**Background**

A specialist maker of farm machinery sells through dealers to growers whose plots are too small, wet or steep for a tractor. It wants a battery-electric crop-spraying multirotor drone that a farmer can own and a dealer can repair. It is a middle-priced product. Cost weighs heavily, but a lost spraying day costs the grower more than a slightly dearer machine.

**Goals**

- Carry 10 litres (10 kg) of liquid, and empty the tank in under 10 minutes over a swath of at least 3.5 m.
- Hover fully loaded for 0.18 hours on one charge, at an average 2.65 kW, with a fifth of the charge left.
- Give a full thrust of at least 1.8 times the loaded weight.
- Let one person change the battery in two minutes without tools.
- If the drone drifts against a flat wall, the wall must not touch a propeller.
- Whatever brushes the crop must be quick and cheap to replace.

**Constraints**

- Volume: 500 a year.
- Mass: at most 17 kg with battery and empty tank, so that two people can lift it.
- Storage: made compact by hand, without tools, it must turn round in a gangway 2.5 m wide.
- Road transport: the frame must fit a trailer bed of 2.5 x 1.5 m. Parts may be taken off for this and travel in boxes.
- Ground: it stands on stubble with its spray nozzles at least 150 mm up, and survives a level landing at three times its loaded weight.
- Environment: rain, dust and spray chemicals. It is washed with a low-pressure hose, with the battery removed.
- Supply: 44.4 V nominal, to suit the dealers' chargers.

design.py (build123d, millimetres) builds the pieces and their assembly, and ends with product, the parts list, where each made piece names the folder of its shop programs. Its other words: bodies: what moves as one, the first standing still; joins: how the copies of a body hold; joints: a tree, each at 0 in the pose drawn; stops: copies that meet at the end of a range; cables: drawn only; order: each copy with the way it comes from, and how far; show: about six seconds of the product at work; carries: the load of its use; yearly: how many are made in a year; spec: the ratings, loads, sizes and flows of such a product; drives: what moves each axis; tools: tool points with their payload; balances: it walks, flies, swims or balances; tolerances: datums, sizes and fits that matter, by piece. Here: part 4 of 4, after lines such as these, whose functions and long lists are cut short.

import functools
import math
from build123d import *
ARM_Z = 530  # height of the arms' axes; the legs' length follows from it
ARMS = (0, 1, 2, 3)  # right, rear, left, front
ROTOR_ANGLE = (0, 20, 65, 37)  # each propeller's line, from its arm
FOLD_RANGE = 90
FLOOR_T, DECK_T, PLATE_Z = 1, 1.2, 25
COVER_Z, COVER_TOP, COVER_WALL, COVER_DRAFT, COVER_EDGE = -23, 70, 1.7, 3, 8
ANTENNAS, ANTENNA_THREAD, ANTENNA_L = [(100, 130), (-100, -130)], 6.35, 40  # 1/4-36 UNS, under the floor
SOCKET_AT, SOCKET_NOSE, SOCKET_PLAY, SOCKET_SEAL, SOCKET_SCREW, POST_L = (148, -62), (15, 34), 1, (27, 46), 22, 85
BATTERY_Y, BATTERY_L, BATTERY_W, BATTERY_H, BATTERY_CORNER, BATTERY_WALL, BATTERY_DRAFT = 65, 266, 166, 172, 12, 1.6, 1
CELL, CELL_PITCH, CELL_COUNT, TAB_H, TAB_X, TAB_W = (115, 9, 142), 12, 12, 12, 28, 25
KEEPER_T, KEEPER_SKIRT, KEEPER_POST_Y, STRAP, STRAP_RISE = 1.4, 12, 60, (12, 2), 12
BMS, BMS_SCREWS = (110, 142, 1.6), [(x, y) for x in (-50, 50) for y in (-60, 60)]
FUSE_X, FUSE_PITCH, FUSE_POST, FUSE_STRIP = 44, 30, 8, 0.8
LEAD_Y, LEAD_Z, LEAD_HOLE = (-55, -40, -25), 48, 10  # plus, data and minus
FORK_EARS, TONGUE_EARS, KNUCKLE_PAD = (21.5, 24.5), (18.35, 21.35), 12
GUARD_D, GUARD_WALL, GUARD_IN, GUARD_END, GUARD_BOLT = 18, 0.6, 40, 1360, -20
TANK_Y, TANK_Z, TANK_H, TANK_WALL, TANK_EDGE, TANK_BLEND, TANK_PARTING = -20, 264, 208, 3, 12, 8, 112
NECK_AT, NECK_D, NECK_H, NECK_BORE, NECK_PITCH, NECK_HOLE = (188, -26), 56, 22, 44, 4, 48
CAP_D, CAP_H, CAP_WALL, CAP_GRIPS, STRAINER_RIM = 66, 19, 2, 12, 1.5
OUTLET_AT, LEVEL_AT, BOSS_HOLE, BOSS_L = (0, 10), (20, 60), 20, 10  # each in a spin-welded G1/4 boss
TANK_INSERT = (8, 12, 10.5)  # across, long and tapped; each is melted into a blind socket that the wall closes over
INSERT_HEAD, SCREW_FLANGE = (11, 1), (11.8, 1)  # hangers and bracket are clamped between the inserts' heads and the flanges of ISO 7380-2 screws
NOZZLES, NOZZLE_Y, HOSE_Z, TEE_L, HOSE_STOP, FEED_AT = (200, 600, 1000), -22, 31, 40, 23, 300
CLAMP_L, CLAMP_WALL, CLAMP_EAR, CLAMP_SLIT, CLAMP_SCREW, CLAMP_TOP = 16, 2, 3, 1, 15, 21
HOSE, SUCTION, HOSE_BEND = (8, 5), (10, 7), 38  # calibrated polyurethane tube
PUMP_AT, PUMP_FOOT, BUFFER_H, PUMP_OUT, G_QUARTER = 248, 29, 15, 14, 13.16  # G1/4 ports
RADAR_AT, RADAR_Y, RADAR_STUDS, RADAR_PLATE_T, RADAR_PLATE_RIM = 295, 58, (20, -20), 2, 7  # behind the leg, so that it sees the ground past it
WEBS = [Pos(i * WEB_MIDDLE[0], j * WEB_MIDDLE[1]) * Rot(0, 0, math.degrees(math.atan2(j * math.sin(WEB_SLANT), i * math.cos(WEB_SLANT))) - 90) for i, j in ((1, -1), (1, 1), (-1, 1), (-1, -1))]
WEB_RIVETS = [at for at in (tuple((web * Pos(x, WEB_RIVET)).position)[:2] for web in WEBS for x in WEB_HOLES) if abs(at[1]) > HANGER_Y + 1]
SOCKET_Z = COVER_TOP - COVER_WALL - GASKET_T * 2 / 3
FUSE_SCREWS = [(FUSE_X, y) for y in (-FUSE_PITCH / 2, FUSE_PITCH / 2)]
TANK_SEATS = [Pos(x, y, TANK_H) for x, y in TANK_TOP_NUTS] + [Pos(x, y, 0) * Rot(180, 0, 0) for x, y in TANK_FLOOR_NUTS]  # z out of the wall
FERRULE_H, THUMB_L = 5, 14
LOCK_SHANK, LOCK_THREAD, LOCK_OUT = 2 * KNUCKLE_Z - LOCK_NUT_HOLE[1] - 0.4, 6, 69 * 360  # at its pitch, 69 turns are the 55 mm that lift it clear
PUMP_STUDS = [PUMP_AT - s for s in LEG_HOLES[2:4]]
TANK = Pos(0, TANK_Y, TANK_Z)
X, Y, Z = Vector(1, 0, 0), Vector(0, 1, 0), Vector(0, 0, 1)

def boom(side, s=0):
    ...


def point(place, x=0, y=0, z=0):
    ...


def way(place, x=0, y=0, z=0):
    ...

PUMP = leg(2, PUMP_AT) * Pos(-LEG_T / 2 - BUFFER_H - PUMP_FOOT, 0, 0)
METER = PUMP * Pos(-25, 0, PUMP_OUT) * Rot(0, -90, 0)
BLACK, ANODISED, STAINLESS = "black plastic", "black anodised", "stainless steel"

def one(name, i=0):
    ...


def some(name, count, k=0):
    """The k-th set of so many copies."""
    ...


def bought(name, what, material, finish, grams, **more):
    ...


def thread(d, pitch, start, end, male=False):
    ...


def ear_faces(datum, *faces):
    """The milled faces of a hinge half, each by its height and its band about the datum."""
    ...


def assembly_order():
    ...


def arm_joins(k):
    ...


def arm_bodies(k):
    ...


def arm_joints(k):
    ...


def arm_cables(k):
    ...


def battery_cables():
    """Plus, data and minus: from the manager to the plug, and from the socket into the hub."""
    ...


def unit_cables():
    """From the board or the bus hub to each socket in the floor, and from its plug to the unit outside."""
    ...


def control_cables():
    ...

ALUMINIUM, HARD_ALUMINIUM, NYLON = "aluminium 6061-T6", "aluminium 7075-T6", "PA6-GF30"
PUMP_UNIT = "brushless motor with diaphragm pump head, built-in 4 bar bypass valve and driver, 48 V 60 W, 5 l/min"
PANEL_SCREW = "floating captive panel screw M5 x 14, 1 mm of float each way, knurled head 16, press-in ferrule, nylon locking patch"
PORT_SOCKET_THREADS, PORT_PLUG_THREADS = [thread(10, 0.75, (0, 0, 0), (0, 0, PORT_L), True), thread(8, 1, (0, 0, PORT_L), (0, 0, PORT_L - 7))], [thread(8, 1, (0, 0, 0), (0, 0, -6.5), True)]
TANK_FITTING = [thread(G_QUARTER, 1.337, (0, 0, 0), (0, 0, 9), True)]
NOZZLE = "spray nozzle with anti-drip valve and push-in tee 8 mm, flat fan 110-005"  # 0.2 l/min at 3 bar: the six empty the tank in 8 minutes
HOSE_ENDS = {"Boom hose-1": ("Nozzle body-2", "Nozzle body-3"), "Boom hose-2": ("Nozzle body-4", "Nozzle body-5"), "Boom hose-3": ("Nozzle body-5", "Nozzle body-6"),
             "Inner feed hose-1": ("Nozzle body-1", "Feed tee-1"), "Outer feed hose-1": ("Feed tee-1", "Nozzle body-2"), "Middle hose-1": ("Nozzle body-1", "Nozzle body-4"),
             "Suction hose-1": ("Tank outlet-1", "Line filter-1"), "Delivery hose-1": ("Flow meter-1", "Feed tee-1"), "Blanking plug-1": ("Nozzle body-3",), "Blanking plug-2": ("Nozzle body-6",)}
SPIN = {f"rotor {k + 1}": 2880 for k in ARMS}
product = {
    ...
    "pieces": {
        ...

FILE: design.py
        **bought("Rod plug", "domed tube plug for tube 18 x 0.6", "rubber", "black rubber", 6), **bought("Boom plug", "domed tube plug for tube 14 x 0.5", "rubber", "black rubber", 2.4),
        **bought("Deck grommet", "rubber grommet for a 16 mm hole, 16 x 12, 1.2 mm panel", "rubber", "black rubber", 1.4),
        **bought("Web grommet", "rubber grommet for a 20 mm hole, 20 x 16, 1 mm panel", "rubber", "black rubber", 1.5),
        **bought("Lead grommet", "rubber grommet for a 10 mm hole, 10 x 7, 1.5 mm panel", "rubber", "black rubber", 0.7),  # its lead is potted in it with silicone
        **bought("Wire grommet", "rubber grommet for a 22 mm hole, 22 x 18, thin panel", "rubber", "black rubber", 1),
        **bought("Sensor socket", "IP67 M8 panel socket, 4 pins, 30 V 4 A, rear mounting M10 x 0.75", "nickel-plated brass and pa6", "nickel", 5, threads=PORT_SOCKET_THREADS),
        **bought("Pump socket", "IP67 M8 panel socket, 3 pins, 60 V 4 A, rear mounting M10 x 0.75", "nickel-plated brass and pa6", "nickel", 5, threads=PORT_SOCKET_THREADS),
        **bought("Sensor plug", "IP67 M8 angled cable plug, 4 pins, 30 V 4 A", "TPU and brass", BLACK, 6, threads=PORT_PLUG_THREADS),
        **bought("Pump plug", "IP67 M8 angled cable plug, 3 pins, 60 V 4 A", "TPU and brass", BLACK, 6, threads=PORT_PLUG_THREADS),
        **bought("Socket nut", "panel nut M10 x 0.75, 13 across flats", "nickel-plated brass", "nickel", 1.4, threads=[thread(10, 0.75, (0, 0, 0), (0, 0, 2.5))]),
        **bought("Antenna", "sealed 2.4 GHz stub antenna with lead, bulkhead 1/4-36", "TPU and brass", BLACK, 6, threads=[thread(ANTENNA_THREAD, 0.706, (0, 0, 0), (0, 0, 7), True)]),
        **bought("Antenna nut", "panel nut 1/4-36, 8 across flats", "nickel-plated brass", "nickel", 0.4, threads=[thread(ANTENNA_THREAD, 0.706, (0, 0, 0), (0, 0, 2))]),
        **bought("Membrane vent", "self-adhesive membrane vent 12 mm, on a polyester ring", "PET", "white plastic", 0.1),
        **{name: bought(name, "closed-cell EVA foam bung 60 x 15", "foam", "grey foam", 1.3)[name] for name in ("Stub bung", "Arm bung")},
        **bought("Cell pad", "self-adhesive cell compression pad 111 x 136 x 4", "foam", "grey foam", 1.8), **bought("Battery pad", "self-adhesive cell compression pad 111 x 136 x 12", "foam", "grey foam", 5.5),
        **bought("Shoulder pad", "self-adhesive foam strip 12 x 4, 141 long", "foam", "grey foam", 0.2),
        **bought("Battery strap", "strap handle 134 x 12, screw holes at 120", "TPU", "black rubber", 4),
        **bought("Cable clip", "nylon P-clip 4 mm, 10 wide, M4, black", "pa6", BLACK, 0.6, flexible=True),
        **bought("Battery screw", PANEL_SCREW, "aluminium and stainless steel", BLACK, 8, threads=[thread(5, 0.8, (0, 0, -4), (0, 0, -THUMB_L), True)]),
        **bought("Screw ferrule", PANEL_SCREW, "aluminium", BLACK, 1.4),
        **bought("Tank insert", "headed closed-end heat-set insert M5 x 12, head 11 x 1, knurl 8.5, for an 8 mm hole", "stainless steel 304", STAINLESS, 3.7,
                 threads=[thread(5, 0.8, (0, 0, INSERT_HEAD[1]), (0, 0, -TANK_INSERT[2]))]),
        **{name: bought(name, f"flanged button head screw ISO 7380-2 M5 x {length}, A2", "stainless steel 304", STAINLESS, grams, threads=[thread(5, 0.8, (0, 0, 0), (0, 0, -length), True)])[name]
           for name, length, grams in (("Tank screw", 12, 3), ("Bracket screw", 16, 3.5))},
        **bought("Tank boss", "spin-weld boss G1/4, for a 20 mm hole", "HDPE", "white plastic", 4, threads=[thread(G_QUARTER, 1.337, (0, 0, -BOSS_L), (0, 0, 2))]),
        **bought("Arm socket", "XT60PW board socket 60 A", "nylon and gilt brass", "#e8b820 plastic", 4), **bought("Arm plug", "XT60 cable plug 60 A", "nylon and gilt brass", "#e8b820 plastic", 4),
        **bought("Fold socket", "XT60 cable connector 60 A with two signal pins, male", "nylon and gilt brass", "#e8b820 plastic", 4),
        **bought("Fold plug", "XT60 cable connector 60 A with two signal pins, female", "nylon and gilt brass", "#e8b820 plastic", 4),
        **bought("Cover junction", "self-adhesive lead junction 12 V with 12-way socket", "ABS", BLACK, 5), **bought("Cover plug", "12-way latching plug, 2 mm pitch", "nylon and tinned brass", "white plastic", 1.2),
        **bought("Socket post", "hexagon spacer M3 x 85, male and female, 5.5 across flats", ALUMINIUM, "aluminium", 5.9,
                 threads=[thread(3, 0.5, (0, 0, 0), (0, 0, 10)), thread(3, 0.5, (0, 0, POST_L), (0, 0, POST_L + 5), True)]),
        **bought("Battery socket", "sealed battery socket, two 8 mm push-in contacts and four signal pins, 110 A, 180 A peak", "nylon and gilt brass", BLACK, 24,
                 threads=[thread(3, 0.5, (0, y, POST_L - PLATE_Z - SOCKET_Z), (0, y, -0.5)) for y in (-SOCKET_SCREW, SOCKET_SCREW)]),
        **bought("Battery plug", "anti-spark battery plug, two 8 mm contacts and four signal pins, 110 A, 180 A peak", "nylon and gilt brass", BLACK, 20),
        **bought("Main fuse", "bolt-down fuse 150 A 58 V, two M5 at 30", "PA and tinned copper", "#c9752c plastic", 6),
        **bought("Cell", "lithium pouch cell 3.7 V 14 Ah 15 C, 9 x 115 x 142", "lithium polymer in foil", "aluminium", 292),
        **bought("Battery manager", "12S battery management board 200 A with charge protection, balancer, thermistor, gauge and CAN", "FR4", "green", 72,
                 threads=[thread(5, 0.8, (x, y, BMS[2] + FUSE_POST), (x, y, BMS[2])) for x, y in FUSE_SCREWS]),
        **bought("Flight controller", "crop-spraying flight controller 12 V 5 W, two inertial units and barometer", "aluminium", ANODISED, 62),
        **bought("Radio", "2.4 GHz control and telemetry receiver 12 V 2 W", "ABS", BLACK, 22), **bought("Bus hub", "CAN hub and input node 12 V, fused ports, isolated uplink", "ABS", BLACK, 24),
        **bought("Satellite receiver", "GNSS receiver with compass 5 V 1 W, on a sealed M8 stem", "ABS", BLACK, 26, threads=[thread(8, 1.25, (0, 0, 0), (0, 0, -9), True)]),
        **bought("Arming button", "sealed push button M8, 12 V 0.1 A", "nickel-plated brass", BLACK, 4, threads=[thread(8, 1.25, (0, 0, 0), (0, 0, -12), True)]),
        **bought("Status lamp", "sealed LED status bar 12 V 0.5 W", "PC", "white plastic", 4),
        **bought("Terrain radar", "24 GHz terrain radar 12 V 2 W, IP67", "PC", "#3a2426 plastic", 75, threads=[thread(4, 0.7, (0, 0, z), (10, 0, z)) for z in RADAR_STUDS]),
        **bought("Pump case", PUMP_UNIT, "PP and aluminium", BLACK, 215, threads=[*[thread(4, 0.7, (PUMP_FOOT, 0, z), (PUMP_FOOT - 12, 0, z)) for z in PUMP_STUDS],
                 thread(G_QUARTER, 1.337, (0, 0, 0), (0, 0, 9)), thread(G_QUARTER, 1.337, (-25, 0, PUMP_OUT), (-16, 0, PUMP_OUT))]),
        **bought("Pump rotor", PUMP_UNIT, "steel and neodymium", "steel", 65),
        **bought("Pump mount", "rubber buffer mount 15 x 15 M4, two studs 10 mm", "steel, bonded to rubber CR", "black rubber", 8.2,
                 threads=[thread(4, 0.7, (0, 0, 0), (0, 0, -10), True), thread(4, 0.7, (0, 0, BUFFER_H), (0, 0, BUFFER_H + 10), True)]),
        **bought("Line filter", "line filter 80 mesh, G1/4 to 10 mm push-in", "PP", "#dcd8c8 plastic", 24, threads=[thread(G_QUARTER, 1.337, (0, 0, 0), (0, 0, 7), True)]),
        **bought("Flow meter", "turbine flow meter 0.3 to 6 l/min, 5 to 24 V, G1/4 to 8 mm push-in", "pom", BLACK, 18, threads=[thread(G_QUARTER, 1.337, (0, 0, 0), (0, 0, -7), True)]),
        **bought("Tank outlet", "self-closing push-in fitting G1/4 to 10 mm, FKM seal", "pom", BLACK, 8, threads=TANK_FITTING),
        **bought("Level switch", "optical level switch G1/4, FKM seal, 5 to 24 V", "PPSU", BLACK, 6, threads=TANK_FITTING),
        **bought("Filler neck", "spin-weld filler neck, thread 56 x 4, for a 48 mm hole", "HDPE", "white plastic", 21, threads=[thread(NECK_D, NECK_PITCH, (0, 0, NECK_H), (0, 0, 4), True)]),
        **bought("Tank cap", "vented screw cap, thread 56 x 4", "PP", "#1c6fbe plastic", 12, threads=[thread(NECK_D, NECK_PITCH, (0, 0, 0), (0, 0, CAP_H - CAP_WALL))]),
        **bought("Filler strainer", "filler strainer 50 mesh with sealing rim, for a 44 mm neck", "PP", "white plastic", 8),
        **bought("Nozzle body", NOZZLE, "pom", BLACK, 19, threads=[thread(4, 0.7, (0, -CLAMP_EAR - CLAMP_SLIT / 2, CLAMP_SCREW), (0, -CLAMP_EAR - CLAMP_SLIT / 2 - 11, CLAMP_SCREW))]),
        **bought("Nozzle tip", NOZZLE, "pom", "#f0b428 plastic", 6),
        **bought("Feed tee", "push-in tee 8 mm", "pbt", BLACK, 12), **bought("Blanking plug", "blanking plug for 8 mm push-in fittings", "pom", BLACK, 1.5),
        **{name: bought(name, f"polyurethane hose {d} x {bore}", "TPU", "#d8dee0 plastic", grams, flexible=True, tube=d)[name] for name, (d, bore), grams in (
            ("Boom hose", HOSE, 13), ("Inner feed hose", HOSE, 2), ("Outer feed hose", HOSE, 9), ("Middle hose", HOSE, 13), ("Delivery hose", HOSE, 9), ("Suction hose", SUCTION, 23))},
    },
    "bodies": {"frame": ["Floor plate-1"], **{name: copies for k in ARMS for name, copies in arm_bodies(k).items()}, "pump": ["Pump rotor-1"]},
    "joins": [
        *[join for k in ARMS for join in arm_joins(k)],
        # self-clinching: the sheet flows into a groove of each shank
        *[[c, "Floor plate-1", "press"] for c in some("Board standoff", 4) + some("Cover nut", 8)], *[[c, one("Tank hanger", i // 2), "press"] for i, c in enumerate(some("Hanger nut", 4))],
        *[[c, one("Hub web", i), "press"] for i in range(len(WEBS)) for c in some("Web nut", 3, i)], *[[c, "Floor plate-1", "stake"] for c in some("Web rivet", len(WEB_RIVETS))],
        *[[c, "Deck plate-1", "snap"] for c in some("Deck grommet", 4)], *[[c, "Battery case-1", "snap"] for c in some("Lead grommet", len(LEAD_Y))], *[[one("Web grommet", i), one("Hub web", 2 * i), "snap"] for i in (0, 1)],
        # by double-sided tape, which a blade cuts when a unit is changed
        *[[c, "Floor plate-1", "glue"] for c in some("Cover gasket", 4) + ["Membrane vent-1"]], ["Flight controller-1", "Controller pad-1", "glue"],
        *[[c, "Deck plate-1", "glue"] for c in ("Controller pad-1", "Radio-1", "Bus hub-1")], *[[c, "Hub cover-1", "glue"] for c in some("Status lamp", 4) + ["Cover junction-1"]], ["Socket gasket-1", "Battery socket-1", "glue"],
        *[[one("Cell pad", i), one("Cell", i), "glue"] for i in range(CELL_COUNT - 1)], ["Battery pad-1", "Cell-1", "glue"], ["Battery pad-2", one("Cell", CELL_COUNT - 1), "glue"],
        *[[c, "Cell holder-1", "glue"] for c in some("Shoulder pad", 2)],
        *[[c, "Hub cover-1", "press"] for c in some("Cover insert", 2)], *[[c, "Battery case-1", "press"] for c in some("Screw ferrule", 2)],  # knurled, and melted in
        ["Battery plug-1", "Battery socket-1", "press"], ["Cover plug-1", "Cover junction-1", "press"],  # held by their spring contacts
        *[[c, other, how] for c in some("Cell", CELL_COUNT) for other, how in (("Battery base-1", "glue"), ("Battery manager-1", "solder"))],
        *[[c, "Tank-1", "press"] for c in some("Tank insert", len(TANK_SEATS))],  # knurled, and melted in
        *[[c, "Tank-1", "weld"] for c in some("Tank boss", 2) + ["Filler neck-1"]],
        *[[c, one("Boom tube", i // 3), "clamp"] for i, c in enumerate(some("Nozzle clamp", 6))], *[[one("Boom plug", j), one("Boom tube", j), "press"] for j in (0, 1)],
        *[[hose_copy, fitting, "press"] for hose_copy, fittings in HOSE_ENDS.items() for fitting in fittings],  # each fitting holds by its collet and seals by its O-ring
    ],
    "joints": [*[joint for k in ARMS for joint in arm_joints(k)], {"name": "pump", "type": "hinge", "on": "frame", "moves": "pump", "at": point(PUMP), "axis": way(PUMP, z=1)}],
    "stops": [stop for k in ARMS for stop in (
        {"joint": f"lock {k + 1}", "at": 0, "between": [one("Lock pin", k), one("Hinge fork", k)]},
        {"joint": f"fold {k + 1}", "at": 0, "between": [one("Hinge tongue", k), one("Hinge fork", k)]},  # the faces stand 0.3 apart, so that the lock pin always goes in
        {"joint": f"fold {k + 1}", "at": FOLD_RANGE, "between": [one("Hinge tongue", k), one("Hinge pin", 2 * k + 1)]})],
    # 0.119 N m an ampere: loaded hover (62 N a rotor) takes 2.5 N m at 2050 rpm, twice that thrust 5 N m at 2960 rpm
    "drives": [*[{"joint": f"rotor {k + 1}", "by": [one("Stator", k), one("Magnet ring", k)], "rated": 2.8, "peak": 5.5, "speed": 18000} for k in ARMS],
               {"joint": "pump", "by": ["Pump case-1", "Pump rotor-1"], "rated": 0.15, "peak": 0.3, "speed": 21600}],
    "tools": [{"on": "Tank-1", "at": point(TANK, z=TANK_H / 2), "payload_kg": 10}],
    "balances": True,
    "tolerances": {"Hinge fork": ear_faces(-FORK_EARS[0], (FORK_EARS[0], 0.04), (FORK_EARS[1], 0.04)),
                   "Hinge tongue": ear_faces(-TONGUE_EARS[1], (-TONGUE_EARS[0], 0.04), (TONGUE_EARS[0], 0.04), (TONGUE_EARS[1], 0.04))},
    "carries": [{"on": ["Tank-1"], "newtons": 100}],
    # 44.4 V (50.4 V full), 60 A in hover, 171 A for seconds: cells, battery manager, 150 A fuse, two 8 AWG leads, battery plug and socket, two 8 AWG wires, power board
    #   rotors 1 to 4, 43 A peak each (44 A in the phases): arm socket and plug, red and black 14 AWG wire, fold plug and socket, motor driver, phase plug, three phases;
    #     throttle by the white lead from the flight controller, through the fold plug's signal pins
    #   pump, 1.4 A: 2 A resettable fuse on the power board, pump socket and plug, black lead (supply and speed signal) down the left leg to the pump's own driver
    # Flight rail, 12 V 0.9 A: first converter on the power board, red lead to the flight controller, which feeds the radio and, through the cover's plug and junction,
    #   the satellite receiver, the arming button and the lamps; no lead of this rail leaves the hub
    # Sensor rail, 12 V 0.3 A: second converter with a fuse of its own, red lead to the bus hub, whose fused ports feed and read radar, flow meter and level switch
    #   through the sockets in the floor; its link to the flight controller is isolated, so that a wet lead takes only its own unit out
    # Charge: the manager sends charge, current, cell voltages and temperature by the grey lead and the battery plug's signal pins to the flight controller, and a divider on
    #   the power board gives the pack's voltage besides. The controller warns at 30 % and lands at 15 %; the manager cuts off a charger, but never the load in flight
    # Stop: the arming button or the radio takes the throttle signal away and the drivers cut out; pulling the battery plug isolates everything
    #   The flight controller stops all the rotors when it feels the aircraft tip over, and cuts a draw that lasts back to 110 A by the manager's reading
    "cables": [*[c for k in ARMS for c in arm_cables(k)], *battery_cables(), *unit_cables(), *control_cables()],
    "order": assembly_order(),
    "show": [{"move": {f"lock {k + 1}": LOCK_OUT for k in ARMS}, "seconds": 0.4},
             {"move": {f"rotor {k + 1}": ROTOR_ANGLE[k] * (1, -1)[k % 2] for k in ARMS}, "seconds": 0.4},
             {"move": {f"fold {k + 1}": FOLD_RANGE for k in ARMS}, "seconds": 1.2},
             {"move": {f"fold {k + 1}": 0 for k in ARMS}, "seconds": 1.2},
             {"move": {f"lock {k + 1}": 0 for k in ARMS}, "seconds": 0.4},
             {"light": True, "seconds": 0.3},
             {"move": {**SPIN, "pump": 3600}, "seconds": 3, "steady": True}],
    "spec": {"grams": 13300,
             "size": [2 * GUARD_END + 14, 2 * GUARD_END + 14, ARM_Z + COVER_TOP + BATTERY_H + STRAP_RISE + STRAP[1]], "volts": 44.4, "watts": 2650, "run_hours": 0.18,
             "loads": [{"in": "Tank-1", "bar": 0.03},  # the tank is vented
                       {"on": "Blade holder-1", "newtons": 124, "way": Z}],  # a rotor's full thrust
             "flows": [{"of": "water", "bar": 0.03, "in": point(TANK, z=60), "out": point(PUMP, z=PUMP_OUT - 2), "bore": 6},
                       {"of": "water", "bar": 4, "in": point(METER, z=10), "out": point(boom(1, NOZZLES[2]), 0, NOZZLE_Y, -50), "bore": 3}]},
}
